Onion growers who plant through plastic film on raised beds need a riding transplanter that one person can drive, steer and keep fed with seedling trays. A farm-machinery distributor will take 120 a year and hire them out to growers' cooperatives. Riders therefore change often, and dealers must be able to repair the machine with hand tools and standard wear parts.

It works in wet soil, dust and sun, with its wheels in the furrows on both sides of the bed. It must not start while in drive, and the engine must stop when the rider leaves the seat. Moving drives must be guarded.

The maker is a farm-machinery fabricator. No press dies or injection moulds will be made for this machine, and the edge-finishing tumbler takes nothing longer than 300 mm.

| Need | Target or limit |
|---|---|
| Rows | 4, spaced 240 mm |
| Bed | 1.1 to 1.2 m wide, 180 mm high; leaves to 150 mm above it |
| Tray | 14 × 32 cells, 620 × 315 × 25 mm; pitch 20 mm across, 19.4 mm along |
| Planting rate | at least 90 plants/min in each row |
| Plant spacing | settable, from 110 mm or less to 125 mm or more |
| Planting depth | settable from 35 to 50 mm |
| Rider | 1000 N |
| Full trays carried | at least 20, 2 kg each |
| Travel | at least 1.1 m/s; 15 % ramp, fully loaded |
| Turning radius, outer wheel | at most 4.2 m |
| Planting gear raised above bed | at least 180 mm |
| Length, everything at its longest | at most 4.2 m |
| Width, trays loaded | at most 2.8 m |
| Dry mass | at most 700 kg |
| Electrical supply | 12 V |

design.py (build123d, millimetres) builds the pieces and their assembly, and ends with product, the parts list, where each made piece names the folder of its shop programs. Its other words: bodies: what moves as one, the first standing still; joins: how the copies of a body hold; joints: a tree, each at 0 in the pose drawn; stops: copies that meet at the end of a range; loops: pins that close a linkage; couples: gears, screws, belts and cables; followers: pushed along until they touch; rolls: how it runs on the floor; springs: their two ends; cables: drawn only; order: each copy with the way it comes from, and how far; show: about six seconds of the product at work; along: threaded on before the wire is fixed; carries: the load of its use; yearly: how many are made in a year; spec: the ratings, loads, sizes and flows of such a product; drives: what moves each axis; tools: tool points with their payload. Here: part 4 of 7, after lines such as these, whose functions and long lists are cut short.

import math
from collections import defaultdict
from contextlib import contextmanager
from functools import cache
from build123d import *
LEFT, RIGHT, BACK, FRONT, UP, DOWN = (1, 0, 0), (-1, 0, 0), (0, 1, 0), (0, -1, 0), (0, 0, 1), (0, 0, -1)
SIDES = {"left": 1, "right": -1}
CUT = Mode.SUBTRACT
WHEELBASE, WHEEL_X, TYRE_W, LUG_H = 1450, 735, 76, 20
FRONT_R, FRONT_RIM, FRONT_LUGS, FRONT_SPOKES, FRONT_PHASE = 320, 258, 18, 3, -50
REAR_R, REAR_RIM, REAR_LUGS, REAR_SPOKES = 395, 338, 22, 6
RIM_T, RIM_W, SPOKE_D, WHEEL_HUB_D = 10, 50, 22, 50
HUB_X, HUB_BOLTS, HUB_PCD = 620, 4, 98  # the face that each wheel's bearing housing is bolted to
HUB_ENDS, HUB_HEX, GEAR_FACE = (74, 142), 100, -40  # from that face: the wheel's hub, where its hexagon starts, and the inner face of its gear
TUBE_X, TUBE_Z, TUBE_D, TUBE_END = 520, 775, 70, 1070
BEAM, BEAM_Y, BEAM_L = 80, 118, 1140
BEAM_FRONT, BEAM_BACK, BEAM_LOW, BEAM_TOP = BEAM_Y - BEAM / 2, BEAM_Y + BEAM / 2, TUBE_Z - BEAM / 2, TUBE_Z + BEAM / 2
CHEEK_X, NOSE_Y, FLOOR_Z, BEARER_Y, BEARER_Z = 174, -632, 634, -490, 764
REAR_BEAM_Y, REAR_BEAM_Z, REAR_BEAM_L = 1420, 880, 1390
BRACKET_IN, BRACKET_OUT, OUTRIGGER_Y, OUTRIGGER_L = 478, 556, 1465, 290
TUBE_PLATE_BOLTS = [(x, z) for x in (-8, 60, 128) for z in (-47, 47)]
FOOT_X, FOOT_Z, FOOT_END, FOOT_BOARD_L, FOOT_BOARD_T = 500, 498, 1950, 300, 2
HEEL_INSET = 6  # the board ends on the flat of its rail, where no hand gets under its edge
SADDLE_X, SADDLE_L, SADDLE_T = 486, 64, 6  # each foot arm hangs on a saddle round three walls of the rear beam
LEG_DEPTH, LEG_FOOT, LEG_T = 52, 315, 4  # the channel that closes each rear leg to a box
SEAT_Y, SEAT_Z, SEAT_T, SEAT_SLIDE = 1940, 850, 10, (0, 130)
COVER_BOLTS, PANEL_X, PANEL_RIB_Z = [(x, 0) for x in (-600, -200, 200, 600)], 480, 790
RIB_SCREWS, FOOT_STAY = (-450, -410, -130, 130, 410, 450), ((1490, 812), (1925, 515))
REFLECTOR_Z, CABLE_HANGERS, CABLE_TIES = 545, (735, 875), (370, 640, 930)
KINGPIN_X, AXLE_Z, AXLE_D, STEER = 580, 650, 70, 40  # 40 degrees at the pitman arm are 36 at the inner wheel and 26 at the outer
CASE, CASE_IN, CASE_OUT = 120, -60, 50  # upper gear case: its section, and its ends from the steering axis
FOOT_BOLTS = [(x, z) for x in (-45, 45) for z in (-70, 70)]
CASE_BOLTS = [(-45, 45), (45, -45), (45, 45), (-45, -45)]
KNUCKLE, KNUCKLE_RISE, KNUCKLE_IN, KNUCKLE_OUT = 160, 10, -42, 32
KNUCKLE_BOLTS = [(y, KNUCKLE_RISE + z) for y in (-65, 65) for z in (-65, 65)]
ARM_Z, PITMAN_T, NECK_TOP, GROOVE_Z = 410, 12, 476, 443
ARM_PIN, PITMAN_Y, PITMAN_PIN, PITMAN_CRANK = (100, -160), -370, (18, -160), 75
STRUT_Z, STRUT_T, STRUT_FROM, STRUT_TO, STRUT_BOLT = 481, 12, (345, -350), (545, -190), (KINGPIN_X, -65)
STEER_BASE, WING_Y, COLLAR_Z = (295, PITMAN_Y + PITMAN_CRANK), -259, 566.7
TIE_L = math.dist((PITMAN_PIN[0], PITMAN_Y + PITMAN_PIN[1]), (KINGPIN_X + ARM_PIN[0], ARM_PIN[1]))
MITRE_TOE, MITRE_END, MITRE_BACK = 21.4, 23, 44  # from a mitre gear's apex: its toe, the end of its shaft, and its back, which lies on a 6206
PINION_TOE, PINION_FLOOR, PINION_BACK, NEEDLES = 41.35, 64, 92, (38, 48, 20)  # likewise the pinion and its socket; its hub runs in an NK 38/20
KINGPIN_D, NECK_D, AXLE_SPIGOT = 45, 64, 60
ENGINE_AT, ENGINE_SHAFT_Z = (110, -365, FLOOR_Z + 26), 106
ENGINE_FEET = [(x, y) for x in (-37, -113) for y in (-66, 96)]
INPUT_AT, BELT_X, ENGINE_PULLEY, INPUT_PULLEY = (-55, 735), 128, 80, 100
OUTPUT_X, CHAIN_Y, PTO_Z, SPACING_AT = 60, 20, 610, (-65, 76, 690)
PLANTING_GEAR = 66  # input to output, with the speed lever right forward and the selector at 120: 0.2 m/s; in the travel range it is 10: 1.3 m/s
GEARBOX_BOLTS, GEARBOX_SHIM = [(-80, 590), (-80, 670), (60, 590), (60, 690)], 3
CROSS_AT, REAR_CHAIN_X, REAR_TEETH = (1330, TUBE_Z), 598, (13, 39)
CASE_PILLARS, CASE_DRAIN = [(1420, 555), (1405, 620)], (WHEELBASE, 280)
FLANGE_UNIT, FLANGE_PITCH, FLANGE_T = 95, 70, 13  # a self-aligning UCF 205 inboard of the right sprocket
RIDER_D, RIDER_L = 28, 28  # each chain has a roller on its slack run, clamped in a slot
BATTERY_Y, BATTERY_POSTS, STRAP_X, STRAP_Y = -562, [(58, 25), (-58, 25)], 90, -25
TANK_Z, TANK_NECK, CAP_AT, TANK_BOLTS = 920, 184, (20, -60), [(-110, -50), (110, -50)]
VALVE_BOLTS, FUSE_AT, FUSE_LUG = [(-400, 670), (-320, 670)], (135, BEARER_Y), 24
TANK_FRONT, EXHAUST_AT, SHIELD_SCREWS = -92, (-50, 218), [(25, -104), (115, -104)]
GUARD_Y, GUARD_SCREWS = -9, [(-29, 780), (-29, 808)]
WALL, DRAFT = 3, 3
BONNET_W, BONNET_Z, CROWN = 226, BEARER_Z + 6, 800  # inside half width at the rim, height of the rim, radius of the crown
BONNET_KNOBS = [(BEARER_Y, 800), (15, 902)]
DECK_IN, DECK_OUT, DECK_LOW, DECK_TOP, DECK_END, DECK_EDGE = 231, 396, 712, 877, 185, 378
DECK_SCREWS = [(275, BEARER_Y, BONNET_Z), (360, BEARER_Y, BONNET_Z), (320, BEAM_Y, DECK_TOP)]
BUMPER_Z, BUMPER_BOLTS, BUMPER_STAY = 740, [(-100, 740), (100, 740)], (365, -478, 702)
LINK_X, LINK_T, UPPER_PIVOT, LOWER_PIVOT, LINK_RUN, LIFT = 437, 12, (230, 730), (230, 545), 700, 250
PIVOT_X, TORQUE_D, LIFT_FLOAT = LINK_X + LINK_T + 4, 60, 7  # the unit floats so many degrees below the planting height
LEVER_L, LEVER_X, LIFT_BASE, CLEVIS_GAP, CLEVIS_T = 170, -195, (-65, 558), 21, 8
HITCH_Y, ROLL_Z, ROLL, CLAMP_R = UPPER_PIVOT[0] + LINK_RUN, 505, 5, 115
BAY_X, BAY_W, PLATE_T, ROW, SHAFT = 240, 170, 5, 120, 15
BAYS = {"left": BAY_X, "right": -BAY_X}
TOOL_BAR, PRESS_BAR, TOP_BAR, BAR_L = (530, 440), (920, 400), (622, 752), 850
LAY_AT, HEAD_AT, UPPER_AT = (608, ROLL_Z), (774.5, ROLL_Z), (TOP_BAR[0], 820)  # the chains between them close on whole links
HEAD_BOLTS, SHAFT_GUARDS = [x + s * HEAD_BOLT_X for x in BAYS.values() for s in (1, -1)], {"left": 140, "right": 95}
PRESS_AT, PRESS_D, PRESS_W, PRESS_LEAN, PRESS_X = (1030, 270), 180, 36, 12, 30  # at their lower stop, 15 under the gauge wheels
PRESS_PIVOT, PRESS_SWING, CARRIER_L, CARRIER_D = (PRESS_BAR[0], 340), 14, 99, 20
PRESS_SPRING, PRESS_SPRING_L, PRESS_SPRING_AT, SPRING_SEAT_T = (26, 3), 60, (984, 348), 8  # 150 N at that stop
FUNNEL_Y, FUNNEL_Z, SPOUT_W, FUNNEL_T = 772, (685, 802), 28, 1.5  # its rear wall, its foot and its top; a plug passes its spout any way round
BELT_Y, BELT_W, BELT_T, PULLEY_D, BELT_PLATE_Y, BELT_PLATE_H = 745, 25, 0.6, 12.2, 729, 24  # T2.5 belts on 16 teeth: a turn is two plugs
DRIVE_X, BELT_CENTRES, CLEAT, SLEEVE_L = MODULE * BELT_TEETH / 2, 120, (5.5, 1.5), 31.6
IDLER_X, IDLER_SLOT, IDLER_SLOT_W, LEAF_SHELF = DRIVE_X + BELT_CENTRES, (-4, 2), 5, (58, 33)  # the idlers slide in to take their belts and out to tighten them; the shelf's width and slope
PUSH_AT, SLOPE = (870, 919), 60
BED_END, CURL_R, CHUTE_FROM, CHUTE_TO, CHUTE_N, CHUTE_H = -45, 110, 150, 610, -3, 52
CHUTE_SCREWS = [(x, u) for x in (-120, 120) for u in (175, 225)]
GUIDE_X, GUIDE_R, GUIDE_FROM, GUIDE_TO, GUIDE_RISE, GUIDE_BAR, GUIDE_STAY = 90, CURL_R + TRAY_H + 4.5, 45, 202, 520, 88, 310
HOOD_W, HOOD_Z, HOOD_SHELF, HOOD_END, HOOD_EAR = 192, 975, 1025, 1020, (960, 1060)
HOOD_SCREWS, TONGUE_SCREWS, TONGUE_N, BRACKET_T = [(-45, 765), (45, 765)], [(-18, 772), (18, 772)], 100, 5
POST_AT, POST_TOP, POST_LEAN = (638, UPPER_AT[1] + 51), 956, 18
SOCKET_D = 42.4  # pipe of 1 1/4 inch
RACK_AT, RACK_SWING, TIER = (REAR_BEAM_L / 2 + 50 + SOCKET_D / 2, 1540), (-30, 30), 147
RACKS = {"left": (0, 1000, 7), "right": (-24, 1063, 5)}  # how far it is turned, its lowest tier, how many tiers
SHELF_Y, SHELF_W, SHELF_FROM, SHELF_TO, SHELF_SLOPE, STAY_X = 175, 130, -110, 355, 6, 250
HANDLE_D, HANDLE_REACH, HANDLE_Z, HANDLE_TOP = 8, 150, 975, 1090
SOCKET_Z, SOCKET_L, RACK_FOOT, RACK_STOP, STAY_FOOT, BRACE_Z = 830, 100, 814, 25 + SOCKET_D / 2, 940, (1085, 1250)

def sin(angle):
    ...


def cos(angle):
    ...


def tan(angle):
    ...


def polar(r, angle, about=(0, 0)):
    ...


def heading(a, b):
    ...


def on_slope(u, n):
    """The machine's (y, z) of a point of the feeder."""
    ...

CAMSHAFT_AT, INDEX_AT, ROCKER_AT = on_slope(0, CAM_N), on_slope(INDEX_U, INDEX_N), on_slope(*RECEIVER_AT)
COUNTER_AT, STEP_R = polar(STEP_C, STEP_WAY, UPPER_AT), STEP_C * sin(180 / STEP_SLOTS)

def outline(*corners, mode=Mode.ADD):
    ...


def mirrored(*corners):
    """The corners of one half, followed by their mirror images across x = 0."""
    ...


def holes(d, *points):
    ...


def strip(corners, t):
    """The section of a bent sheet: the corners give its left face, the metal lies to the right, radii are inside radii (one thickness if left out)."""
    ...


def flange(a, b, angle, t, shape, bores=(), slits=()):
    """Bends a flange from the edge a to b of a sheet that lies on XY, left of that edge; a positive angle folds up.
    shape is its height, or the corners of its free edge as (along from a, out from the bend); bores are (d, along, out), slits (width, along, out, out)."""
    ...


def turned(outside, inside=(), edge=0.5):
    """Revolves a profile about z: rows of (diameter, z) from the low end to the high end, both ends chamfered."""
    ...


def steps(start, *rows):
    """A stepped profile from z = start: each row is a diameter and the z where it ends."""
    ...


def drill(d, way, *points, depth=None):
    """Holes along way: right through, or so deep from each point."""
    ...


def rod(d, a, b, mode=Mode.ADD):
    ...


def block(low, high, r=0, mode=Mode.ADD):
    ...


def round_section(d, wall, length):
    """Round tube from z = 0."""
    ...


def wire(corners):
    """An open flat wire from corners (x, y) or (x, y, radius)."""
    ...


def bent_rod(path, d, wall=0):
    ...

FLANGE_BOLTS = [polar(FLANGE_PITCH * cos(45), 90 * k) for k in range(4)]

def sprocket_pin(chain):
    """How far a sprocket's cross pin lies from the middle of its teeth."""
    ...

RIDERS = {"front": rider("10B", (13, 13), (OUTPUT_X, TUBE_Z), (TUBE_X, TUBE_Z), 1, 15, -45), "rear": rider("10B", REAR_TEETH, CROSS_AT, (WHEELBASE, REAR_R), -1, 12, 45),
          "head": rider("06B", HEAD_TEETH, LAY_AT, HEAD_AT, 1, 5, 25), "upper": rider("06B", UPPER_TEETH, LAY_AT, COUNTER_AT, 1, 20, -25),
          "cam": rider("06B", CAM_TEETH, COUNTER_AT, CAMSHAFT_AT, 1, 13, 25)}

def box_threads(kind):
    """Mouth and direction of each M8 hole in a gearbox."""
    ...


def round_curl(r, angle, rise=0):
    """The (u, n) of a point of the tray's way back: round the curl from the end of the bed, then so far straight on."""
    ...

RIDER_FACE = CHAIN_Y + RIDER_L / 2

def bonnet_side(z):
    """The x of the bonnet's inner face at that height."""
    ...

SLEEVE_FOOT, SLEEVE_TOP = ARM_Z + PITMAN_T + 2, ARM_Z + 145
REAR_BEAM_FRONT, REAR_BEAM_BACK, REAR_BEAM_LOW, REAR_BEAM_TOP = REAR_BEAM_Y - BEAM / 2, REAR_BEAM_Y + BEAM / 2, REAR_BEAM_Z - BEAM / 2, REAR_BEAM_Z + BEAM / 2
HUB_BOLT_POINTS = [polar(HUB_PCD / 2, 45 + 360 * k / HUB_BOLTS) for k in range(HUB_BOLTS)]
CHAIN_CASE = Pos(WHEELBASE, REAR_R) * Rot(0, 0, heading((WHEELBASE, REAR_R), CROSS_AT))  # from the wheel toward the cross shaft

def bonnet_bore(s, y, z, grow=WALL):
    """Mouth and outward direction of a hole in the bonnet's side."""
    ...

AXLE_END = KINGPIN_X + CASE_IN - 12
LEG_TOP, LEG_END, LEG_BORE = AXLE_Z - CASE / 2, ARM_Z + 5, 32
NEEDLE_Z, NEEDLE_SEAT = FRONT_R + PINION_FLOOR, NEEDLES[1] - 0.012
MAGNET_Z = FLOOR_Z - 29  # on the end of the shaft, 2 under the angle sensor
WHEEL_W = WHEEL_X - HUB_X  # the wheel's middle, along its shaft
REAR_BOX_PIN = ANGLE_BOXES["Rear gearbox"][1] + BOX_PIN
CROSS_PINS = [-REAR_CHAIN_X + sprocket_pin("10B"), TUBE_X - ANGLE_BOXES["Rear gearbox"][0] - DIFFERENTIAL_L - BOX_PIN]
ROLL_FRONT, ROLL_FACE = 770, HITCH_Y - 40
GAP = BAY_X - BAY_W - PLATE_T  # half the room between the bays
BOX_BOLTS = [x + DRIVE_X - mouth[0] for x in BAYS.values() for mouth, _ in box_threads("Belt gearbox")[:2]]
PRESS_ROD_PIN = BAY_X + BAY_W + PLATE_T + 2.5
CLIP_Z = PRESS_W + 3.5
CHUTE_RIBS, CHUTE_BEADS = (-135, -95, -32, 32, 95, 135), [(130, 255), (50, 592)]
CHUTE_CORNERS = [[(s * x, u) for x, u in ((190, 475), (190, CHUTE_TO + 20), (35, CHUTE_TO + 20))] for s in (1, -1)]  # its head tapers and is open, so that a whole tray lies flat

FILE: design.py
@cache
def chute_form(grow):
    """The chute's tool, or with grow = WALL its outside; it opens toward +z."""
    top = CHUTE_N + CHUTE_H + 20
    with BuildPart() as form:
        block((-200, CHUTE_FROM - 40, CHUTE_N - grow), (200, CHUTE_TO + 70, top + grow))
        for s in (1, -1):
            split(bisect_by=Plane((s * 161, 0, CHUTE_N), z_dir=(s * cos(DRAFT), 0, -sin(DRAFT))).offset(grow), keep=Keep.BOTTOM)
        fillet(form.edges().filter_by(Axis.Y).group_by(Axis.Z)[0], 3 + grow)
        for x in CHUTE_RIBS:  # the tray slides on these
            start, end = (Vector(x, u, CHUTE_N + 3 - 12) for u in (275, {135: 490, 95: 525, 32: 570}[abs(x)]))
            rod(2 * (12 - grow), start, end, CUT)
            for p in (start, end):
                add(Pos(p) * Rot(90, 0, 0) * Solid.make_sphere(12 - grow), mode=CUT)
        for x, u in CHUTE_BEADS:  # across it, lower than the ribs
            ends = [Vector(s * x, u, CHUTE_N + 2 - 9) for s in (1, -1)]
            rod(2 * (9 - grow), *ends, CUT)
            for p in ends:
                add(Pos(p) * Rot(0, 90, 0) * Solid.make_sphere(9 - grow), mode=CUT)
    return form.part


@cache
def make_chute():
    with BuildPart() as chute:
        add(chute_form(WALL))
        add(chute_form(0), mode=CUT)
        block((-200, CHUTE_FROM, -20), (200, CHUTE_TO, CHUTE_N + CHUTE_H), mode=Mode.INTERSECT)
        with BuildSketch(Plane.XY.offset(-20)):
            for corner in CHUTE_CORNERS:
                outline(*corner)
        extrude(amount=100, mode=CUT)
        drill(4.5, UP, *CHUTE_SCREWS)
    return chute.part


HOOD_LINE = [(684, 940), (688, 995, 12), (735, HOOD_SHELF, 30), (792, HOOD_SHELF, -20), (892, 1195, 18), (937, 1198, 25), (1060, 1130)]
HOOD_OPENING = [(150, 790, 25), (150, 860, 60), (171, 925, 60), (171, HOOD_END + 20)]

HOOD_SLOPE = heading(HOOD_LINE[1], HOOD_LINE[2])
HOOD_PLUG, HOOD_PLUG_WAY = (0, *polar(WALL, HOOD_SLOPE + 90, polar(28, HOOD_SLOPE, HOOD_LINE[1]))), (0, -sin(HOOD_SLOPE), cos(HOOD_SLOPE))


def hood_side(z):
    return HOOD_W - (z - HOOD_Z) * tan(DRAFT)


@cache
def hood_form(grow):
    """The hood's tool, or with grow = WALL its outside."""
    points = [Vector(c[:2]) for c in HOOD_LINE]
    ways = [(b - a).normalized() for a, b in zip(points, points[1:])]
    grown = [p + Vector(-a.Y - b.Y, a.X + b.X) * (grow / (1 + a.dot(b))) for p, a, b in zip(points, [ways[0], *ways], [*ways, ways[-1]])]
    with BuildPart() as form:
        with BuildSketch(Plane.YZ):
            outline(*[(p.X, p.Y, abs(c[2] + grow) if len(c) > 2 else 0) for p, c in zip(grown, HOOD_LINE)], (grown[-1].X, grown[0].Y))
        extrude(amount=HOOD_W + 20, both=True)
        for s in (1, -1):
            split(bisect_by=Plane((s * HOOD_W, 0, HOOD_Z), z_dir=(s * cos(DRAFT), 0, sin(DRAFT))).offset(grow), keep=Keep.BOTTOM)
        fillet([e for e in form.edges() if abs(e.center().X) > 150 and e.center().Z > 950 and e.center().Y < HOOD_END], 6 + grow)
    return form.part


@cache
def make_hood():
    with BuildPart() as hood:
        add(hood_form(WALL))
        add(hood_form(0), mode=CUT)
        block((-300, 600, HOOD_Z), (300, HOOD_END, 1300), mode=Mode.INTERSECT)
        with BuildSketch(Plane.XY.offset(HOOD_Z)):
            outline(*mirrored(*HOOD_OPENING))
        extrude(amount=300, mode=CUT)
        drill(6.6, UP, *HOOD_SCREWS)
        drill(6.6, LEFT, (0, *HOOD_EAR))
        drill(14, LEFT, (0, 915, 1160), (0, 895, 1110))
        drill(22, -Vector(HOOD_PLUG_WAY), HOOD_PLUG, depth=WALL + 1)
    return hood.part


@cache
def make_post_foot():
    with BuildPart() as plate:
        with BuildSketch():
            outline(*mirrored((62, -45, 6), (62, 42, 6)))
            holes(9, *[(DRIVE_X - x, -y) for (x, y, _), _ in box_threads("Belt gearbox")[2:]])
        extrude(amount=6)
    return plate.part


POST_D, POST_WALL, POST_L = 45, 2, (POST_TOP - POST_AT[1]) / cos(POST_LEAN)


@cache
def make_hood_post():
    with BuildPart() as post:
        turned(steps(-20, (POST_D, POST_L + 20)), steps(-20, (POST_D - 2 * POST_WALL, POST_L + 20)), edge=0)
        for z, keep in ((0, Keep.TOP), (POST_L, Keep.BOTTOM)):
            split(bisect_by=Plane((0, 0, z), z_dir=(0, -sin(POST_LEAN), cos(POST_LEAN))), keep=keep)
    return post.part


@cache
def make_hood_bracket():
    with BuildPart() as bracket:
        with BuildSketch(Plane.YZ):
            strip([(638, POST_TOP + BRACKET_T), (700, POST_TOP + BRACKET_T), (746, HOOD_SHELF), (784, HOOD_SHELF)], BRACKET_T)
        extrude(amount=60, both=True)
        drill(6.6, UP, *HOOD_SCREWS)
        drill(4, UP, *TONGUE_SCREWS)
    return bracket.part


TONGUE_Z = HOOD_SHELF - BRACKET_T - 2
TONGUE_BEND = on_slope((TONGUE_Z - on_slope(0, TONGUE_N)[1]) / sin(SLOPE), TONGUE_N)[0]


@cache
def make_tongue():
    with BuildPart() as tongue:
        with BuildSketch():
            outline(*mirrored((30, 762, 4), (45, TONGUE_BEND)))
            holes(4.5, *TONGUE_SCREWS)
        extrude(amount=2)
        flange((45, TONGUE_BEND), (-45, TONGUE_BEND), SLOPE, 2, [(0, 8), (30, 135, 10), (60, 135, 10), (90, 8)])
    return tongue.part


# ---------------------------------------------------------------- racks

STAY_DROP, SHELF_RISE, RACK_ARM_D = STAY_X * tan(SHELF_SLOPE), 14, 12


def arm_levels(name):
    _, lowest, tiers = RACKS[name]
    return [lowest + TIER * k for k in range(tiers)]


def rack_post(name):
    with BuildPart() as post:
        round_section(32, 5, arm_levels(name)[-1] + 20 - RACK_FOOT)
        drill(RACK_ARM_D + 0.2, BACK, *[(0, 0, z - RACK_FOOT) for z in arm_levels(name)])
        drill(6, LEFT, (0, 0, SOCKET_Z - 3.5 - RACK_FOOT))
    return post.part


def rack_stay(name):
    with BuildPart() as stay:
        round_section(20, 2, arm_levels(name)[-1] - 10 - STAY_FOOT)
        drill(RACK_ARM_D + 0.2, BACK, *[(0, 0, z - STAY_DROP - STAY_FOOT) for z in arm_levels(name)])
    return stay.part


@cache
def make_left_rack_post():
    return rack_post("left")


@cache
def make_right_rack_post():
    return rack_post("right")


@cache
def make_left_rack_stay():
    return rack_stay("left")


@cache
def make_right_rack_stay():
    return rack_stay("right")


@cache
def make_rack_arm():
    with BuildPart() as arm:
        Cylinder(RACK_ARM_D / 2, 2 * SHELF_Y + SHELF_W + 10)
    return arm.part


@cache
def make_rack_bar():
    with BuildPart() as plate:
        with BuildSketch():
            outline((16, STAY_FOOT + 5), (STAY_X - 10, STAY_FOOT), (STAY_X - 10, STAY_FOOT + 22), (16, STAY_FOOT + 45))
        extrude(amount=6)
    return plate.part


@cache
def make_rack_brace():
    low, high = BRACE_Z
    with BuildPart() as plate:
        with BuildSketch():
            outline((16, low), (STAY_X - 10, high), (STAY_X - 10, high + 20), (16, low + 20))
        extrude(amount=5)
    return plate.part


@cache
def make_rack_collar():
    start, end = (180 - a for a in RACK_SWING[::-1])
    with BuildPart() as plate:
        with BuildSketch():
            outline((28, -28, 25), (28, 28, 25), (-58, 46, 12), (-75, 0, 40), (-58, -46, 12))
            holes(32.3, (0, 0))
            SlotArc(Edge.make_circle(RACK_STOP, start_angle=start + 0.5, end_angle=end - 0.5), 9, mode=CUT)
        extrude(amount=5)
    return plate.part


@cache
def make_shelf():
    half = SHELF_W / 2 - 2
    with BuildPart() as shelf:
        with BuildSketch():
            outline((SHELF_FROM, -half), (SHELF_TO, -half), (SHELF_TO, half), (SHELF_FROM, half))
        extrude(amount=1)
        for a, b, y in ((SHELF_FROM, SHELF_TO, -half), (SHELF_TO, SHELF_FROM, half)):  # notched for the two arms
            flange((a, y), (b, y), -90, 1, SHELF_RISE - 2, [(RACK_ARM_D + 0.1, abs(x - a), SHELF_RISE - 1) for x in (0, STAY_X / cos(SHELF_SLOPE))])
        flange((SHELF_TO, -50), (SHELF_TO, 50), 90, 1, [(0, 8), (20, 44, 6), (80, 44, 6), (100, 8)])
    return shelf.part


TRAY_STOP_PATH, TRAY_STOP_D = wire(mirrored((28, 0), (28, 165, 12))), 6
HANDLE_PATH = wire([(-16, HANDLE_Z), (-HANDLE_REACH, HANDLE_Z, 20), (-HANDLE_REACH, HANDLE_TOP)])


@cache
def make_tray_stop():
    with BuildPart() as stop:
        bent_rod(TRAY_STOP_PATH, TRAY_STOP_D)
    return stop.part


@cache
def make_rack_handle():
    with BuildPart() as handle:  # the rider turns the rack by it
        bent_rod(HANDLE_PATH, HANDLE_D)
    return handle.part


@cache
def make_handle_grip():
    with BuildPart() as grip:
        turned([(13, -70), (14, -8), (10, 4)], edge=0)
        drill(HANDLE_D - 0.2, UP, (0, 0, -70), depth=70)
    return grip.part


# ---------------------------------------------------------------- where each copy stands, what holds it and when it goes in

PLACES, BODIES, BODY_OF, NAMED = defaultdict(list), defaultdict(list), {}, {}
JOINS, JOINTS, COUPLES, FOLLOWERS, LOOPS, SPRINGS, STOPS = [], [], [], [], [], [], []
GROUPS, HOPPER_TIPS, ORDER, FRAME, BODY = [], [], [[]], [Location()], ["frame"]


def point(p):
    return [round(v, 3) for v in (FRAME[-1] * Pos(p)).position]


def direction(way):
    return [round(v, 5) for v in (FRAME[-1] * Pos(way)).position - FRAME[-1].position]


def axis(at, way, x_dir=None):
    return Location(Plane(at, x_dir=x_dir, z_dir=way))


def out(s, x, y, z, turn=0):
    """z points outward on side s, y up."""
    return axis((s * x, y, z), (s, 0, 0), (0, s, 0)) * Rot(0, 0, turn)


def side(s, x, t):
    """For a plate drawn in the side view, x to x + t from the middle."""
    return out(1, x if s > 0 else -x - t, 0, 0)


def across(s, y, t):
    """For a plate drawn in the front view, from y to y + t."""
    return axis((0, y + t, 0), FRONT, LEFT) if s > 0 else axis((0, y, 0), BACK, RIGHT)


def level(s, z, t):
    """For a plate drawn in plan, from z to z + t."""
    return Pos(0, 0, z) if s > 0 else Pos(0, 0, z + t) * Rot(0, 180, 0)


def back(way):
    return tuple(-Vector(way))


@contextmanager
def within(place=Location(), body=None):
    FRAME.append(FRAME[-1] * place)
    BODY.append(body or BODY[-1])
    yield
    FRAME.pop()
    BODY.pop()


def lay(piece, place, body=None, **joins):
    PLACES[piece].append(FRAME[-1] * place)
    copy = f"{piece}-{len(PLACES[piece])}"
    BODY_OF[copy] = body or BODY[-1]
    BODIES[BODY_OF[copy]].append(copy)
    JOINS.extend([copy, other, kind] for kind, others in joins.items() for other in ([others] if isinstance(others, str) else others))
    return copy


def step(copies, way=UP, travel=40):
    """way is a direction, a list of moves, or a word for what goes in without one."""
    how = {"in_place": way} if isinstance(way, str) else {"path": [direction(move) for move in way]} if isinstance(way, list) else {"from": direction(way), "travel": travel}
    ORDER[-1].append({"put": list(copies), **(how if ORDER[-1] else {})})
    return copies


def put(piece, place=Location(), way=UP, travel=40, body=None, **joins):
    return step([lay(piece, place, body, **joins)], way, travel)[0]


@contextmanager
def built_aside(name, way, travel=40):
    ORDER.append([])
    yield
    group = ORDER.pop()
    GROUPS.append({"group": name, "steps": group})
    step([f"@{name}"], way, travel)


def fasten(piece, way, *points, travel=None, then=(), body=None):
    """Screws or nuts whose seats lie at the points. They come from way; then are the moves that bring them there. A screw without a lock nut gets thread locker."""
    travel = travel or (float(piece.split("x")[1]) + 2 if "x" in piece else 25)
    return step([lay(piece, axis(p, way), body) for p in points], [tuple(Vector(way) * travel), *then] if then else way, travel)


def weld_nuts(d, plate, *seats):
    """Each seat is a point of the plate's face and the way out of it."""
    for at, way in seats:
        put(f"Weld nut M{d}", axis(at, way), tuple(way), 10, weld=plate)


def cushioned(screw, *points):
    """Screws from above, each on a rubber washer, for a plastic cover."""
    step([lay("Rubber washer", Pos(p)) for p in points], UP, 10)
    fasten(screw, UP, *[(x, y, z + 2) for x, y, z in points])


def cross_pin(size, at, way, *parts, travel=None):
    return put(f"Spring pin {size}", axis(at, way), way, travel or int(size.split("x")[1]) + 12, BODY_OF[parts[0]], press=parts)


def bush(size, at, way, seat):
    return put(f"Bush {size}", axis(at, way), way, int(size.split("x")[2].split()[0]) + 2, BODY_OF[seat], press=seat)


def bearing(size, place, way, seat, body, travel=20, **joins):
    """Both rings; returns the inner one. On ground bar its press is a close fit with retaining compound"""
    rings = lay(f"Bearing {size} outer", place, BODY_OF[seat], press=seat), lay(f"Bearing {size} inner", place, body, **joins)
    return step(rings, way, travel)[1]


def joint(name, on, at, way, kind="hinge", **words):
    JOINTS.append({"name": name, "type": kind, "on": on, "moves": name, "at": point(at), "axis": direction(way), **words})
    return name


def loop(a, b, at, way):
    LOOPS.append({"between": [a, b], "at": point(at), "axis": direction(way)})


def couple(follower, driver, follows=None, drive=None, **words):
    COUPLES.append({"follows": follows or BODY_OF[follower], "drive": drive or BODY_OF[driver], "between": [follower, driver], **words})


def stops(name, *ends):
    STOPS.extend({"joint": name, "at": at, "between": [a, b]} for at, a, b in ends)


def chain_drive(piece, place, follower, driver):
    teeth = [int(copy.split()[-1].split("-")[0]) for copy in (driver, follower) if copy.startswith("Sprocket")]
    couple(follower, driver, belt=put(piece, place, "wound"), **({"ratio": teeth[0] / teeth[1]} if teeth else {}))


def tensioner(place, t, through=0, way=UP, bolt=DOWN):
    """A chain's roller on a sleeve, bolted through the slot of a plate that lies under z = 0; through is a second plate beyond the sleeve."""
    ends = {DOWN: -t, UP: RIDER_L + through}
    with within(place):
        with built_aside(f"rider {len(PLACES['Chain rider']) + 1}", way):
            put("Spacer 8x12x28")
            put("Chain rider")
        for outward, z in ends.items():
            put("Large washer M8", axis((0, 0, z), outward), outward, 8)
        for piece, outward, travel in (("Bolt M8x55", bolt, None), ("Lock nut M8", back(bolt), 20)):
            fasten(piece, outward, (0, 0, ends[outward] + 2 * outward[2]), travel=travel)


def between(x, a, b):
    """For a belt or link drawn along its x, from a to b in the side view."""
    return out(1, x, *a, heading(a, b))


# ---------------------------------------------------------------- the welded frame

def weld_nose(cheeks, stools):
    floor = put("Engine plate", Pos(0, 0, FLOOR_Z), UP, 320, weld=cheeks)
    for y in (BATTERY_Y - 47.1, BATTERY_Y + 43.1):
        put("Battery stop", across(1, y, 4), weld=floor)
    wing = put("Wing plate", across(1, WING_Y - 6, 6), DOWN, weld=[floor, *cheeks])
    with built_aside("steering head", DOWN):
        foot = put("Steering floor", Pos(0, PITMAN_Y, 494))
        NAMED["steering sleeve"] = put("Steering sleeve", Pos(0, PITMAN_Y, SLEEVE_FOOT), DOWN, 70, weld=foot)
        for s in (1, -1):
            put("Steering cheek", side(s, 54, 6), weld=[foot, floor, wing])
    nose = put("Nose plate", across(1, NOSE_Y - 6, 6), FRONT, weld=cheeks)
    NAMED["marker lug"] = put("Marker lug", side(-1, 10, 8), FRONT, weld=nose)
    bearer = put("Deck bearer", Pos(0, BEARER_Y, BEARER_Z), weld=cheeks)
    with built_aside("tank shelf", UP):
        shelf = put("Tank shelf", Pos(0, 0, TANK_Z - 4), weld=cheeks)
        weld_nuts(6, shelf, *[(at, -way) for s in (1, -1) for at, way in [bonnet_bore(s, *BONNET_KNOBS[1], -4)]])
    boss = put("Lift boss", out(-1, CHEEK_X + 6, *LIFT_BASE), RIGHT, weld=cheeks[1])
    rib = put("Lift rib", level(-1, LIFT_BASE[1] - 31, 8), DOWN, weld=[boss, cheeks[1]])
    put("Lift lug", side(-1, CLEVIS_GAP - LEVER_X, CLEVIS_T), RIGHT, weld=rib)
    for s, cheek, stool in zip((1, -1), cheeks, stools):
        chord = put("Bumper stay", level(s, BUMPER_STAY[2] - 6, 6), (s, 0, 0), weld=cheek)
        put("Deck web", across(s, BUMPER_STAY[1], 5), (s, 0, 0), weld=[cheek, bearer, chord])
        put("Bonnet lug", axis((s * bonnet_side(BONNET_Z + 0.3), BEARER_Y, BONNET_Z + 0.3), (-s * cos(DRAFT), 0, -sin(DRAFT)), (0, -s, 0)), weld=bearer)
        anchor = put("Anchor plate", level(s, STRUT_Z, STRUT_T), FRONT, weld=wing)
        (x0, y0), (x1, y1) = STRUT_FROM, STRUT_TO
        strut = put("Strut", axis((s * (x0 + x1) / 2, (y0 + y1) / 2, STRUT_Z + STRUT_T + 15), (s * (x1 - x0), y1 - y0, 0), UP), weld=anchor)
        put("Strut plate", level(s, STRUT_Z, STRUT_T), DOWN, weld=strut)
        stay = put("Deck stay", side(s, 330, 6), BACK, weld=wing)
        put("Deck plate", level(s, DECK_TOP - 3, 3), weld=[stay, stool])


def weld_tail(brackets):
    beam = put("Rear beam", out(1, 0, REAR_BEAM_Y, REAR_BEAM_Z), UP, 80, weld=brackets)
    arms = []
    for name, s in SIDES.items():
        leg = put("Leg plate", side(s, HUB_X - 8, 8), DOWN, weld=beam)
        put(f"{name.title()} leg channel", out(s, HUB_X + LEG_DEPTH - LEG_T, 0, 0), (s, 0, 0), weld=[leg, beam])
        put("Case cap", side(s, HUB_X - 52, 44) * CHAIN_CASE, (0, *polar(1, heading((WHEELBASE, REAR_R), CROSS_AT) + 20)), 260, weld=leg)
        NAMED[f"{name} cross boss"] = put("Bearing boss", out(s, HUB_X, *CROSS_AT), (s, 0, 0), weld=leg)
        rigger = put("Outrigger", axis((s * (RACK_AT[0] - RACK_STOP), OUTRIGGER_Y, REAR_BEAM_Z), BACK, RIGHT), (s, 0, 0), weld=beam)
        NAMED[f"{name} outrigger"] = rigger
        socket = put("Rack socket", axis((s * RACK_AT[0], RACK_AT[1], SOCKET_Z), UP, (s, 0, 0)), (s, 0, 0), weld=rigger)
        weld_nuts(8, socket, ((s * (RACK_AT[0] + SOCKET_D / 2), RACK_AT[1], SOCKET_Z + SOCKET_L / 2), (s, 0, 0)))
        saddle = put("Beam saddle", side(s, SADDLE_X, SADDLE_L), DOWN, 90, weld=beam)
        arms.append(put("Foot arm", side(s, FOOT_X, 6), DOWN, 90, weld=saddle))
    rails = [put("Foot rail", out(1, 0, y, FOOT_Z - 25), DOWN, 80, weld=arms) for y in (FOOT_END - 275, FOOT_END - 25)]
    NAMED["foot board"] = put("Foot board", Pos(0, FOOT_END - HEEL_INSET - FOOT_BOARD_L / 2, FOOT_Z), UP, 80, weld=rails)
    post = put("Seat post", Pos(0, FOOT_END + 25, (SEAT_Z - SEAT_T + FOOT_Z - 70) / 2), BACK, weld=rails[1])
    put("Seat plate", Pos(0, SEAT_Y, SEAT_Z - SEAT_T), weld=post)
    for s in (1, -1):
        put("Post cheek", side(s, 25, 5), BACK, weld=[post, rails[1]])
        put("Foot step", Pos(s * 320, FOOT_END - 25, FOOT_Z - 50), DOWN, weld=rails[1])
    put("Rear panel", across(1, REAR_BEAM_BACK, 2), BACK, weld=beam)
    step([lay("Rivet nut M6", axis((x, REAR_BEAM_Y + y, REAR_BEAM_TOP), DOWN), crimp=beam) for x, y in COVER_BOLTS], UP, 20)


def weld_frame():
    beam = put("Front beam", out(1, 0, BEAM_Y, TUBE_Z))
    put("Rider bracket", across(1, RIDER_FACE, 5), FRONT, weld=beam)
    cheeks, brackets, stools = [], [], []
    for name, s in SIDES.items():
        cheeks.append(put("Cheek plate", side(s, CHEEK_X, 6), DOWN, weld=beam))
        NAMED[f"{name} link bracket"] = put("Link bracket", side(s, PIVOT_X, 10), BACK, weld=beam)
        tube = NAMED[f"{name} side tube"] = put("Side tube", axis((s * TUBE_X, BEAM_BACK, TUBE_Z), BACK), BACK, weld=beam)
        hanger = put("Leg hanger", across(s, BEAM_FRONT - 8, 8), FRONT, weld=beam)
        put("Tube plate", across(s, TUBE_END - 8, 8) * Pos(TUBE_X, TUBE_Z), BACK, weld=tube)
        end = put("Tube plate", across(s, TUBE_END, 8) * Pos(TUBE_X, TUBE_Z), BACK)  # the frame's tail is flanged to the side tubes
        for piece, y, way in (("Screw M8x25", TUBE_END - 8, FRONT), ("Lock nut M8", TUBE_END + 8, BACK)):
            fasten(piece, way, *[(s * (TUBE_X + x), y, TUBE_Z + z) for x, z in TUBE_PLATE_BOLTS])
        if s > 0:
            NAMED["long bosses"] = [put("Bearing boss", axis((TUBE_X, y, TUBE_Z), way), way, weld=plate) for y, way, plate in ((BEAM_FRONT - 8, FRONT, hanger), (TUBE_END + 8, BACK, end))]
            for y in CABLE_HANGERS:
                put("Cable hanger", side(s, TUBE_X + TUBE_D / 2, 4) * Pos(y, TUBE_Z - 32), LEFT, weld=tube)
        web = put("Step web", side(s, 575, 4), FRONT, weld=hanger)
        put("Step", Pos(s * 530, BEAM_FRONT - 115, 850), weld=[hanger, web])
        with within(Pos(s * DECK_SCREWS[2][0], BEAM_Y)), built_aside(f"{name} deck stool", UP):
            stools.append(put("Deck stool", Pos(0, 0, BEAM_TOP), weld=beam))
            weld_nuts(6, stools[-1], ((0, 0, DECK_TOP - 4), DOWN))
        put("Side hanger", side(s, TUBE_X + TUBE_D / 2, 5), (s, 0, 0), weld=tube)
        brackets += [put(piece, side(s, x, 6), BACK, weld=end) for piece, x in (("Inner bracket", BRACKET_IN), ("Outer bracket", BRACKET_OUT))]
    weld_nose(cheeks, stools)
    weld_tail(brackets)
    for name in SIDES:
        for y, z in (UPPER_PIVOT, LOWER_PIVOT):
            bush("16x18x10 flanged", (SIDES[name] * PIVOT_X, y, z), (-SIDES[name], 0, 0), NAMED[f"{name} link bracket"])

def fit_panel_rib():
    put("Panel rib", across(1, REAR_BEAM_BACK + 2, 4) * Pos(0, PANEL_RIB_Z), BACK)
    fasten("Screw M5x12", BACK, *[(x, REAR_BEAM_BACK + 6, PANEL_RIB_Z) for x in RIB_SCREWS])
    fasten("Lock nut M5", FRONT, *[(x, REAR_BEAM_BACK, PANEL_RIB_Z) for x in RIB_SCREWS])


# ---------------------------------------------------------------- travel drive

def angle_gearbox(kind, case_body, sleeve_body, shaft_body, way, travel=60, *more):
    parts = [lay(f"{kind} {part}", Location(), body) for part, body in (("case", case_body), ("sleeve", sleeve_body), ("shaft", shaft_body))]
    return step([*parts, *more], way, travel)


def wheel_bearing(name, body):
    """The cartridge that carries a wheel; z runs outward from the face that it is bolted to."""
    with built_aside(f"{name} cartridge", UP, 70):
        housing = put("Hub housing")
        shaft = put("Wheel shaft", Location(), UP, 130, body)
        bearing("6206", Pos(0, 0, -8), DOWN, housing, body, 60, press=shaft)
        bearing("6206", Pos(0, 0, 42), UP, housing, body, 105, press=shaft)
        put("Spacer 30x40x16", Pos(0, 0, 58), UP, 90, body)  # with the wheel's hub it takes side thrust to the outer bearing
        put("Shaft seal", Pos(0, 0, 62), UP, 85, press=housing)
    fasten("Bolt M8x16", UP, *[(x, y, 8) for x, y in HUB_BOLT_POINTS])
    return shaft


def end_bolt(z, way, body):
    """It draws a hub on to its wheel shaft, against the bearing."""
    put("End washer M12", axis((0, 0, z), way), way, 10, body)
    fasten("Bolt M12x25", way, (0, 0, z + 5 * way[2]), body=body)


def wheel(name, kind, spokes, phase, shaft):
    with within(body=BODY_OF[shaft]):
        with built_aside(name, UP, 80):
            hub = put("Wheel hub")
            ways = [(*polar(1, phase + 360 * k / spokes), 0) for k in range(spokes)]
            tubes = [put(f"{kind} spoke", axis(Vector(way) * (WHEEL_HUB_D / 2) + Vector(0, 0, WHEEL_W), way), way, weld=hub) for way in ways]
            hoop = put(f"{kind} rim", Pos(0, 0, WHEEL_W), UP, 60, weld=tubes)
            put(f"{kind} web", Pos(0, 0, WHEEL_W + SPOKE_D / 2) * Rot(0, 0, phase), weld=[hub, *tubes])
            NAMED[name] = put(f"{kind} tyre", Pos(0, 0, WHEEL_W), UP, 80, glue=hoop)  # the tyre maker bonds it to the rim in his mould
        end_bolt(HUB_ENDS[1], UP, BODY_OF[shaft])


def fit_transmission():
    joint("half shafts", "frame", (0, 0, AXLE_Z), LEFT)
    joint("transmission input", "frame", (0, *INPUT_AT), LEFT)
    joint("transmission output", "frame", (OUTPUT_X, 0, TUBE_Z), BACK)
    joint("power take-off", "frame", (0, 0, PTO_Z), BACK)
    with built_aside("transmission", DOWN, 300):
        parts = {"case": "frame", "input": "transmission input", "axle": "half shafts", "output": "transmission output", "pto": "power take-off"}
        selector = lay("Spacing selector", axis(SPACING_AT, BACK, LEFT), "spacing selector")
        case, shaft, sleeve, output, NAMED["pto"], _ = step([*(lay(f"Transmission {part}", Location(), body) for part, body in parts.items()), selector])
        joint("spacing selector", "frame", SPACING_AT, BACK, holds_by=[case, selector])
        NAMED["input pulley"] = put("Input pulley", out(1, BELT_X, *INPUT_AT, 90), LEFT, 50, "transmission input")
        cross_pin("6x40", (BELT_X + 18, *INPUT_AT), UP, NAMED["input pulley"], shaft)
        NAMED["output sprocket"] = put("Sprocket 10B 13", axis((OUTPUT_X, CHAIN_Y, TUBE_Z), FRONT, LEFT), BACK, 40, "transmission output")
        cross_pin("8x40", (OUTPUT_X, CHAIN_Y - sprocket_pin("10B"), TUBE_Z), LEFT, NAMED["output sprocket"], output)
    step([lay("Shim 10x26x3", out(1, -CHEEK_X, y, z)) for y, z in GEARBOX_BOLTS], DOWN, 200)
    for s in (1, -1):
        fasten("Bolt M10x30", (s, 0, 0), *[(s * (CHEEK_X + 6), y, z) for y, z in GEARBOX_BOLTS])
    couple(shaft, output, ratio=PLANTING_GEAR, unit=True)
    couple(sleeve, shaft, ratio=REAR_R / FRONT_R / 3 / PLANTING_GEAR, unit=True)


def fit_front_leg(name, s):
    outward, inward, x = (s, 0, 0), (-s, 0, 0), s * KINGPIN_X
    king = joint(f"{name} king shaft", "frame", (x, 0, AXLE_Z), UP)
    knuckle = joint(f"{name} knuckle", "frame", (x, 0, ARM_Z), UP)
    hub = joint(f"{name} front wheel", knuckle, (x, 0, FRONT_R), LEFT)
    with built_aside(f"{name} leg", outward, 360):
        end = put("Case end", out(s, AXLE_END, 0, AXLE_Z))
        boss = put("Axle boss", out(s, KINGPIN_X + CASE_IN, 0, AXLE_Z), outward, weld=end)
        case = put("Gear case", out(s, KINGPIN_X + (CASE_IN + CASE_OUT) / 2, 0, AXLE_Z), outward, weld=end)
        NAMED[f"{name} axle tube"] = put("Axle tube", out(s, CHEEK_X - 4, 0, AXLE_Z), inward, weld=end)
        put("Case foot", across(1, CASE / 2, 10) * Pos(x, AXLE_Z), BACK, weld=case)
        leg = put("Drop leg", Pos(x, 0), DOWN, weld=case)
        put("Leg lug", Pos(x, 0, STRUT_Z + STRUT_T), DOWN, 100, weld=leg)
        upright_ring = bearing("6206", Pos(x, 0, LEG_TOP), [(0, 0, 30), (s * 100, 0, 0)], leg, king)
        axle_ring = bearing("6206", out(s, KINGPIN_X + CASE_IN, 0, AXLE_Z), outward, boss, "half shafts", 130)
    fasten("Bolt M10x20", BACK, *[(x + dx, BEAM_FRONT, AXLE_Z + dz) for dx, dz in FOOT_BOLTS])
    fasten("Bolt M10x20", UP, (x, STRUT_BOLT[1], STRUT_Z + STRUT_T + 8))
    with within(body="half shafts"):
        with built_aside(f"{name} half shaft", outward, 520):
            half = put("Half shaft", out(s, 0, 0, AXLE_Z, 90), press=axle_ring)
            mitre = put("Mitre gear", axis((x, 0, AXLE_Z), inward, UP), outward)
            put("End washer M8", out(s, KINGPIN_X - MITRE_TOE, 0, AXLE_Z), outward, 10)
            fasten("Bolt M8x20", outward, (x - s * (MITRE_TOE - 3), 0, AXLE_Z))
    upper = put("Mitre gear", axis((x, 0, AXLE_Z), DOWN, outward), outward, 90, king)
    couple(upper, mitre, ratio=-s, unit=True)
    put("Thrust washer", Pos(x, 0, NECK_TOP), DOWN, 130)
    with within(body=knuckle):
        with built_aside(f"{name} knuckle", DOWN, 230):
            case = put("Knuckle case", out(s, KINGPIN_X + (KNUCKLE_IN + KNUCKLE_OUT) / 2, 0, FRONT_R + KNUCKLE_RISE))
            put("Hub plate", out(s, HUB_X - 8, 0, FRONT_R), outward, weld=case)
            neck = put("Knuckle neck", axis((x, 0, 0), UP, outward), weld=case)
            put("Steering arm", level(s, ARM_Z, 8) * Pos(KINGPIN_X, 0), weld=case)
            with within(out(s, HUB_X, 0, FRONT_R, 90)):
                crown = put("Crown wheel", Pos(0, 0, KINGPIN_X - HUB_X), DOWN, 90, hub)
                axle = wheel_bearing(f"{name} front", hub)
                end_bolt(GEAR_FACE, DOWN, hub)
            with within(body=king), built_aside(king, UP, 130):
                put("King shaft", Pos(x, 0), press=upright_ring)
                pinion = put("Bevel pinion", axis((x, 0, FRONT_R), UP, outward), DOWN)
                fasten("Bolt M8x35", DOWN, (x, 0, FRONT_R + PINION_TOE))
            put("Needle bearing", Pos(x, 0, NEEDLE_Z), UP, 250, press=neck)
            for z in (ARM_Z + 29, NECK_TOP):
                put("Bush 45x50x25", Pos(x, 0, z), UP, 220, press=neck)
        fasten("Bolt M6x12", inward, (x - s * NECK_D / 2, 0, GROOVE_Z))  # its tip runs in the kingpin's groove
        put("Knuckle lid", out(s, KINGPIN_X + KNUCKLE_IN - 4, 0, FRONT_R), inward)
        fasten("Bolt M6x85", inward, *[(x + s * (KNUCKLE_IN - 4), y, FRONT_R + z) for y, z in KNUCKLE_BOLTS])
    couple(crown, pinion, ratio=-s / 3, unit=True)
    put("End washer M8", Pos(x, 0, AXLE_Z - MITRE_TOE), outward, 90, king)
    fasten("Bolt M8x20", UP, (x, 0, AXLE_Z - MITRE_TOE + 3), then=[(s * 90, 0, 0)], body=king)
    put("Case lid", side(s, KINGPIN_X + CASE_OUT, 4) * Pos(0, AXLE_Z), outward)
    fasten("Bolt M6x130", outward, *[(x + s * (CASE_OUT + 4), y, AXLE_Z + z) for y, z in CASE_BOLTS])
    return axle


def hydraulic_cylinder(name, base, eye, normal, lever, way):
    barrel = joint(f"{name} barrel", "frame", base, normal)
    heads = tuple(Vector(eye) - Vector(base))
    ram = joint(f"{name} ram", barrel, eye, tuple(Vector(heads).normalized()), "slide")
    loop(ram, lever, eye, normal)
    return step([lay(f"{name.title()} barrel", axis(base, normal, heads), barrel), lay(f"{name.title()} ram", axis(eye, normal, heads), ram)], way, 70)


def fit_steering():
    sleeve, low = NAMED["steering sleeve"], STRUT_Z - 20
    joint("steering", "frame", (0, PITMAN_Y, ARM_Z), UP, range=[-STEER, STEER])
    put("Angle sensor", axis((0, PITMAN_Y, FLOOR_Z), DOWN, BACK), [(0, 0, -10), (0, -200, 0)])
    fasten("Screw M5x12", DOWN, (0, PITMAN_Y - 25, FLOOR_Z - 4), (0, PITMAN_Y + 25, FLOOR_Z - 4), travel=50, then=[(450, 0, 0)])
    bush("25x28x20 flanged", (0, PITMAN_Y, SLEEVE_FOOT), DOWN, sleeve)
    bush("25x28x20 flanged", (0, PITMAN_Y, SLEEVE_TOP), UP, sleeve)
    collar = put("Pitman collar", Pos(0, PITMAN_Y, COLLAR_Z) * Rot(0, 0, 90), [(0, -120, 0), (0, 0, -300)], body="steering")
    with built_aside("pitman", DOWN, 220):
        with within(Pos(0, PITMAN_Y), "steering"):
            arm = put("Pitman arm", Pos(0, 0, ARM_Z))
            shaft = put("Pitman shaft", Rot(0, 0, 90), weld=arm)
            put("Pitman boss", Pos(0, PITMAN_CRANK, ARM_Z + PITMAN_T), weld=arm)
            put("Sensor magnet", Pos(0, 0, MAGNET_Z), glue=shaft)
        NAMED["steering cylinder"] = hydraulic_cylinder("steering", (*STEER_BASE, low + 10), (0, STEER_BASE[1], low + 10), UP, "steering", UP)
        fasten("Shoulder screw 16x20", UP, (0, STEER_BASE[1], low), travel=40, body="steering")
    put("Spring pin 8x40", axis((0, PITMAN_Y, COLLAR_Z), FRONT), [(0, -225, 0), (0, 0, -300)], body="steering", press=[collar, shaft])
    fasten("Shoulder screw 16x20", DOWN, (*STEER_BASE, STRUT_Z), travel=40)
    for name, s in SIDES.items():
        inner, outer = (s * PITMAN_PIN[0], PITMAN_Y + PITMAN_PIN[1], ARM_Z - 12), (s * (KINGPIN_X + ARM_PIN[0]), ARM_PIN[1], ARM_Z - 12)
        tie = joint(f"{name} tie rod", "steering", inner, UP)
        loop(tie, f"{name} knuckle", outer, UP)
        with within(axis(((inner[0] + outer[0]) / 2, (inner[1] + outer[1]) / 2, inner[2]), UP, tuple(Vector(outer) - Vector(inner))), tie):
            with built_aside(f"{name} tie rod", DOWN):
                put("Tie rod", axis((0, 0, 0), LEFT))
                for end, body in ((-1, "steering"), (1, f"{name} knuckle")):
                    fasten("Nut M12", (end, 0, 0), (end * round(TIE_L - 72) / 2, 0, 0))
                    eye = axis((end * TIE_L / 2, 0, 0), UP, (-end, 0, 0))
                    step([lay("Rod end", eye), lay("Rod end ball", eye, body)], (end, 0, 0))
        for (x, y, z), body, t in ((inner, "steering", PITMAN_T), (outer, f"{name} knuckle", 8)):
            fasten("Bolt M12x55", DOWN, (x, y, z - 12), body=body)
            fasten("Lock nut M12", UP, (x, y, ARM_Z + t), body=body)


def fit_rear_drive():
    small, pin = "Sprocket 10B 13", sprocket_pin("10B")
    cross, long = joint("cross shaft", "frame", (0, *CROSS_AT), LEFT), joint("long shaft", "frame", (TUBE_X, 0, TUBE_Z), BACK)
    front, rear = NAMED["long bosses"]
    rings = [bearing("6005", axis((TUBE_X, y, TUBE_Z), way), way, seat, long) for y, way, seat in ((BEAM_FRONT - 30, FRONT, front), (TUBE_END + 30, BACK, rear))]
    shafts = {"left": joint("side shaft", "frame", (0, *CROSS_AT), LEFT), "right": cross}
    with within(out(1, -BRACKET_OUT, *CROSS_AT)):
        _, ring = step([lay("Flange bearing housing", Location()), lay("Flange bearing ring", Location(), cross)], FRONT, 140)
    flange_bolts = [(CROSS_AT[0] + y, CROSS_AT[1] + z) for y, z in FLANGE_BOLTS]  # tightened once the unit has found its place on the shaft
    fasten("Bolt M10x30", LEFT, *[(FLANGE_T - BRACKET_OUT, *at) for at in flange_bolts], travel=56, then=[(0, 0, -300)])
    fasten("Lock nut M10", RIGHT, *[(-BRACKET_OUT - 6, *at) for at in flange_bolts], travel=12, then=[(0, 0, -220), (0, -300, 0)])
    sprockets = {name: put(small, out(-s, -REAR_CHAIN_X, *CROSS_AT, 90), [(3 * s, 0, 0), (0, 0, -190), (0, -200, 0)], body=shafts[name]) for name, s in SIDES.items()}
    with within(Pos(TUBE_X, *CROSS_AT)):
        side_shaft = lay("Rear gearbox side shaft", out(1, 0, 0, 0, 90), shafts["left"])
        _, sleeve, stub, _ = angle_gearbox("Rear gearbox", "frame", cross, long, RIGHT, 160, side_shaft)
        fasten("Bolt M8x16", LEFT, *[(x + 6, y, z) for (x, y, z), _ in box_threads("Rear gearbox")])
    couple(sleeve, side_shaft, ratio=1, unit=True)
    couple(stub, sleeve, ratio=3, unit=True)
    shaft = put("Long shaft", axis((TUBE_X, 0, TUBE_Z), BACK, LEFT), FRONT, 1320, long, press=rings)
    cross_pin("8x40", (TUBE_X, CROSS_AT[0] - REAR_BOX_PIN, TUBE_Z), DOWN, stub, shaft)
    sprocket = put(small, axis((TUBE_X, CHAIN_Y, TUBE_Z), FRONT, LEFT), FRONT, 60, long)
    cross_pin("8x40", (TUBE_X, CHAIN_Y - pin, TUBE_Z), RIGHT, sprocket, shaft)
    chain_drive("Front chain", axis((OUTPUT_X, CHAIN_Y, TUBE_Z), BACK, LEFT), NAMED["output sprocket"], sprocket)
    (x, z), _, _ = RIDERS["front"]
    tensioner(axis((x, RIDER_FACE, z), FRONT), 5, bolt=UP)
    put("Chain guard", axis((0, GUARD_Y, 0), FRONT, LEFT), FRONT, 160)
    fasten("Screw M6x16", LEFT, *[(579, *p) for p in GUARD_SCREWS])
    fasten("Lock nut M6", RIGHT, *[(573, *p) for p in GUARD_SCREWS], travel=14, then=[(0, -160, 0)])
    ends = {"left": side_shaft, "right": put("Cross shaft", out(1, 0, *CROSS_AT, 90), RIGHT, 1200, cross, press=ring)}
    for x, part, name in ((CROSS_PINS[0], sprockets["right"], "right"), (CROSS_PINS[1], sleeve, "right"), (-CROSS_PINS[0], sprockets["left"], "left")):
        cross_pin("8x40", (x, *CROSS_AT), DOWN, part, ends[name])
    axles = {}
    for name, s in SIDES.items():
        outward, inward = (s, 0, 0), (-s, 0, 0)
        bearing("6005", out(s, HUB_X + 22, *CROSS_AT), outward, NAMED[f"{name} cross boss"], shafts[name], press=ends[name])
        hub = joint(f"{name} rear wheel", "frame", (0, WHEELBASE, REAR_R), LEFT)
        with within(out(s, HUB_X, WHEELBASE, REAR_R)):
            axles[name] = wheel_bearing(f"{name} rear", hub)
            large = put("Sprocket 10B 39", axis((0, 0, REAR_CHAIN_X - HUB_X), DOWN, LEFT), DOWN, 40, hub)
            end_bolt(GEAR_FACE, DOWN, hub)
        chain_drive("Rear chain", between(s * REAR_CHAIN_X, CROSS_AT, (WHEELBASE, REAR_R)), *(sprockets[name], large)[::s])
        tensioner(axis((s * (HUB_X - 8), *RIDERS["rear"][0]), inward), 8)
        with built_aside(f"{name} chain case", [(-s * 50, 0, 0), (0, 0, -150), (0, -330, 0)]):
            cover = put("Case cover", side(s, HUB_X - 55.5, 1.5))
            put("Case wrap", side(s, HUB_X - 54, 46) * CHAIN_CASE, outward, weld=cover)
            for y, z in CASE_PILLARS:
                put("Case pillar", out(s, HUB_X - 54, y, z), outward, 60, weld=cover)
        fasten("Bolt M6x55", inward, *[(s * (HUB_X - 55.5), y, z) for y, z in CASE_PILLARS])
    return axles


def fit_engine():
    x, y, z = ENGINE_AT
    feet = [(x + dx, y + dy) for dx, dy in ENGINE_FEET]
    step([lay("Engine mount", Pos(*foot, FLOOR_Z + 6)) for foot in feet], UP, 30)
    fasten("Lock nut M8", DOWN, *[(*foot, FLOOR_Z) for foot in feet], travel=14, then=[(0, -40, 0), (0, 0, -300)])
    crank = joint("engine", "frame", (0, y, z + ENGINE_SHAFT_Z), LEFT)
    with within(Pos(ENGINE_AT)):
        with built_aside("engine", UP, 400):
            *_, shaft = step([lay("Engine", Location()), lay("Engine cowl", Location()), lay("Engine shaft", Location(), crank)])
            pulley = put("Engine pulley", out(1, BELT_X - x, 0, ENGINE_SHAFT_Z, 90), LEFT, 50, crank)
            cross_pin("6x40", (BELT_X + 18 - x, 0, ENGINE_SHAFT_Z), UP, pulley, shaft)
    fasten("Lock nut M8", UP, *[(*foot, z + 15) for foot in feet[::2]], travel=12, then=[(0, -25, 0), (0, 0, 400)])
    fasten("Lock nut M8", UP, *[(*foot, z + 15) for foot in feet[1::2]], travel=12, then=[(0, 100, 0), (0, 0, -400)])
    chain_drive("V-belt", between(BELT_X, (y, z + ENGINE_SHAFT_Z), INPUT_AT), pulley, NAMED["input pulley"])
    put("Heat shield", Pos(0, 0, TANK_Z), UP, 100)
    fasten("Screw M5x12", UP, *[(*p, TANK_Z + 1) for p in SHIELD_SCREWS])
    fasten("Lock nut M5", DOWN, *[(*p, TANK_Z - 4) for p in SHIELD_SCREWS], travel=12, then=[(0, 170, 0), (0, 0, 200)])
    step([lay("Fuel tank", Pos(0, 0, TANK_Z)), lay("Tank cap", Pos(*CAP_AT, TANK_Z + TANK_NECK))])
    fasten("Bolt M6x12", DOWN, *[(*p, TANK_Z - 4) for p in TANK_BOLTS])
    with within(Pos(0, BATTERY_Y, FLOOR_Z + 6)):
        battery = put("Battery", Location(), UP, 160)
        step([lay("Terminal boot", Pos(*at, 130), press=battery) for at in BATTERY_POSTS], UP, 20)  # the lugs lie inside them
        put("Battery strap", Pos(0, STRAP_Y), UP, 160)
        fasten("Bolt M6x12", UP, (-STRAP_X, STRAP_Y, 1.5), (STRAP_X, STRAP_Y, 1.5))
    with within(Pos(*FUSE_AT, BONNET_Z)):
        put("Fuse holder")
        fasten("Screw M5x12", UP, (FUSE_LUG, 0, 4))


# ---------------------------------------------------------------- planting unit

def free_wheel(name, piece, arm):
    """A spun wheel on a stub axle; z runs out from the face of its arm."""
    body = joint(name, BODY_OF[arm], (0, 0, 0), UP)
    with within(Pos(0, 0, 2), body), built_aside(name, UP, 45):
        hub = put("Dish hub")
        put(piece, Pos(0, 0, 3), DOWN, weld=hub)
        bush("12x14x15", (0, 0, 0), DOWN, hub)
        bush("12x14x15", (0, 0, PRESS_W), UP, hub)
    put("Washer 12x20x1", Pos(0, 0, CLIP_Z - 1.1), UP, 10, BODY_OF[arm])
    put("E-clip 9", Pos(0, 0, CLIP_Z), RIGHT, 20, BODY_OF[arm], snap=NAMED[f"{name} axle"])


ROWS = [x + s * ROW for x in BAYS.values() for s in (1, -1)]


def press_carrier(k, x):
    """A row's two press wheels swing together on their rod, under a spring."""
    seat = Vector(x, *PRESS_SPRING_AT)
    top, plate = seat + Vector(0, 0, PRESS_SPRING_L), PRESS_BAR[1] + 20 + SPRING_SEAT_T
    put("Spring cap", Pos(top), DOWN, 20)
    fasten("Bolt M8x20", UP, (x, seat.Y, plate))
    body = joint(f"press carrier {k}", "planter", (x, *PRESS_PIVOT), LEFT, range=[0, PRESS_SWING])
    SPRINGS.append({"copy": put("Press spring", Pos(seat), DOWN, 20), "from": [body, point(seat)], "to": ["planter", point(top)]})
    with within(body=body), built_aside(body, DOWN, 80):
        sleeve = put("Press sleeve", out(1, x, *PRESS_PIVOT))
        lever = put("Press lever", side(1, x - 3, 6), LEFT, 60, weld=sleeve)
        places = {s: axis((x + s * PRESS_X, *PRESS_AT), (s * cos(PRESS_LEAN), 0, -sin(PRESS_LEAN)), (0, s, 0)) for s in (1, -1)}
        for name, s in SIDES.items():
            wheel = f"{name} press wheel {k}"
            NAMED[wheel] = put("Press arm", places[s] * (Pos(0, 0, -6) if s > 0 else Rot(0, 180, 0)), (s, 0, 0), weld=sleeve)
            with within(places[s]):
                NAMED[f"{wheel} axle"] = put("Stub axle", weld=NAMED[wheel])
        for name, s in SIDES.items():
            bush("12x14x15", (x + s * CARRIER_L / 2, *PRESS_PIVOT), (s, 0, 0), sleeve)
            with within(places[s]):
                free_wheel(f"{name} press wheel {k}", "Press wheel", NAMED[f"{name} press wheel {k}"])
    stops(body, *[(at, lever, NAMED["press bar"]) for at in (0, PRESS_SWING)])


def hinge_rod(at):
    """One rod through the four plates and the sleeves of all four rows."""
    step([lay("Press spacer", out(1, x - ROW + (CARRIER_L + 1) / 2, *at)) for x in BAYS.values()], DOWN)
    bar = put("Press rod", out(1, 0, *at), LEFT, BAR_L + 10)
    for s in (1, -1):
        cross_pin("4x24", (s * PRESS_ROD_PIN, *at), DOWN, bar)


def fit_press_wheels():
    for k, x in enumerate(ROWS):
        press_carrier(k + 1, x)
    hinge_rod(PRESS_PIVOT)


def feeder_frame(x):
    return axis((x, *PUSH_AT), (0, -sin(SLOPE), cos(SLOPE)), LEFT)


def weld_planter_frame():
    tool_bar = put("Tool bar", out(1, 0, *TOOL_BAR))
    step([lay("Crush tube", Pos(x, TOOL_BAR[0], TOOL_BAR[1] - 25), weld=tool_bar) for x in HEAD_BOLTS], UP, 60)
    plates = {}
    for s in (1, -1):
        for x in (GAP, BAY_X + BAY_W):
            plates[s, x] = put("Middle plate" if x == GAP else "Side plate", side(s, x, PLATE_T), (s, 0, 0), BAR_L / 2 + 10 - x, weld=tool_bar)
    top_bar = put("Top bar", out(1, 0, *TOP_BAR), LEFT, BAR_L + 10, weld=plates.values())
    step([lay("Short crush tube", Pos(x, TOP_BAR[0], TOP_BAR[1] - 20), weld=top_bar) for x in BOX_BOLTS], UP, 50)
    press_bar = NAMED["press bar"] = put("Press bar", out(1, 0, *PRESS_BAR), BACK, 50, weld=plates.values())
    inner = [plates[1, GAP], plates[-1, GAP]]
    put("Gearbox seat", Pos(0, LAY_AT[0], TOOL_BAR[1] + 19), DOWN, 90, weld=inner)
    with built_aside("roll bearing", BACK, 140):
        sleeve = put("Roll sleeve", axis((0, ROLL_FRONT, ROLL_Z), BACK))
        put("Roll web", across(1, ROLL_FRONT + 8, 8) * Pos(0, ROLL_Z), FRONT, weld=[sleeve, *inner])
        put("Clamp plate", across(1, ROLL_FACE - 12, 12) * Pos(0, ROLL_Z), BACK, weld=[sleeve, *inner])
    step([lay("Spring seat", Pos(x, 0, PRESS_BAR[1] + 20), weld=press_bar) for x in ROWS])
    for name, x in BAYS.items():
        walls = [plates[SIDES[name], GAP], plates[SIDES[name], BAY_X + BAY_W]][::-SIDES[name]]
        NAMED[f"{name} belt plate"] = put("Belt plate", across(1, BELT_PLATE_Y - 10, 10) * Pos(x, UPPER_AT[1]), UP, 200, weld=walls)
        put(f"{name.title()} shaft guard", out(SIDES[name], GAP + PLATE_T, *UPPER_AT), UP, 200, weld=plates[SIDES[name], GAP])
        put("Leaf shelf", axis((x, BELT_PLATE_Y - 1, UPPER_AT[1] + BELT_PLATE_H / 2), (0, sin(LEAF_SHELF[1]), cos(LEAF_SHELF[1])), RIGHT), weld=NAMED[f"{name} belt plate"])
        for s, wall, row in zip((1, -1), walls, "ab"):
            NAMED[f"{name} {row} wall"] = wall
            put("Drop funnel", across(1, FUNNEL_Y, FUNNEL_T) * Pos(x + s * ROW, 0), (-s, 0, 0), weld=wall)
        with within(feeder_frame(x)), built_aside(f"{name} return guide", (0, -cos(SLOPE + 30), -sin(SLOPE + 30)), 420):
            guide = put("Return guide")
            put("Guide bar", out(1, 0, *round_curl(GUIDE_R + 10, GUIDE_BAR)), FRONT, weld=[guide, *walls])
            put("Guide stay", axis((0, *round_curl(GUIDE_R + 8, GUIDE_TO, GUIDE_STAY)), (0, -cos(GUIDE_TO - 180), -sin(GUIDE_TO - 180)), LEFT), DOWN, weld=[guide, *walls])
    for (s, x), plate in plates.items():
        way, face = ((s, 0, 0), x + PLATE_T) if x == GAP else ((-s, 0, 0), x)
        ways_in = (([LAY_AT], 12, (0, -200, 0)), ([UPPER_AT], 155, (0, -200, 0)), ([CAMSHAFT_AT, INDEX_AT], 12, (0, 0, 400)), ([ROCKER_AT], 12, (0, 200, 0)))
        for shafts, draw, then in ways_in:
            step([lay("Bush 15x17x5 flanged", axis((s * face, *at), way), press=plate) for at in shafts], [tuple(Vector(way) * draw), then])
    for s in (1, -1):
        bush("15x17x5 flanged", (s * GAP, *COUNTER_AT), (-s, 0, 0), plates[s, GAP])
    bush("30x34x30", (0, ROLL_FRONT, ROLL_Z), FRONT, sleeve)
    bush("30x34x30", (0, ROLL_FACE, ROLL_Z), BACK, sleeve)
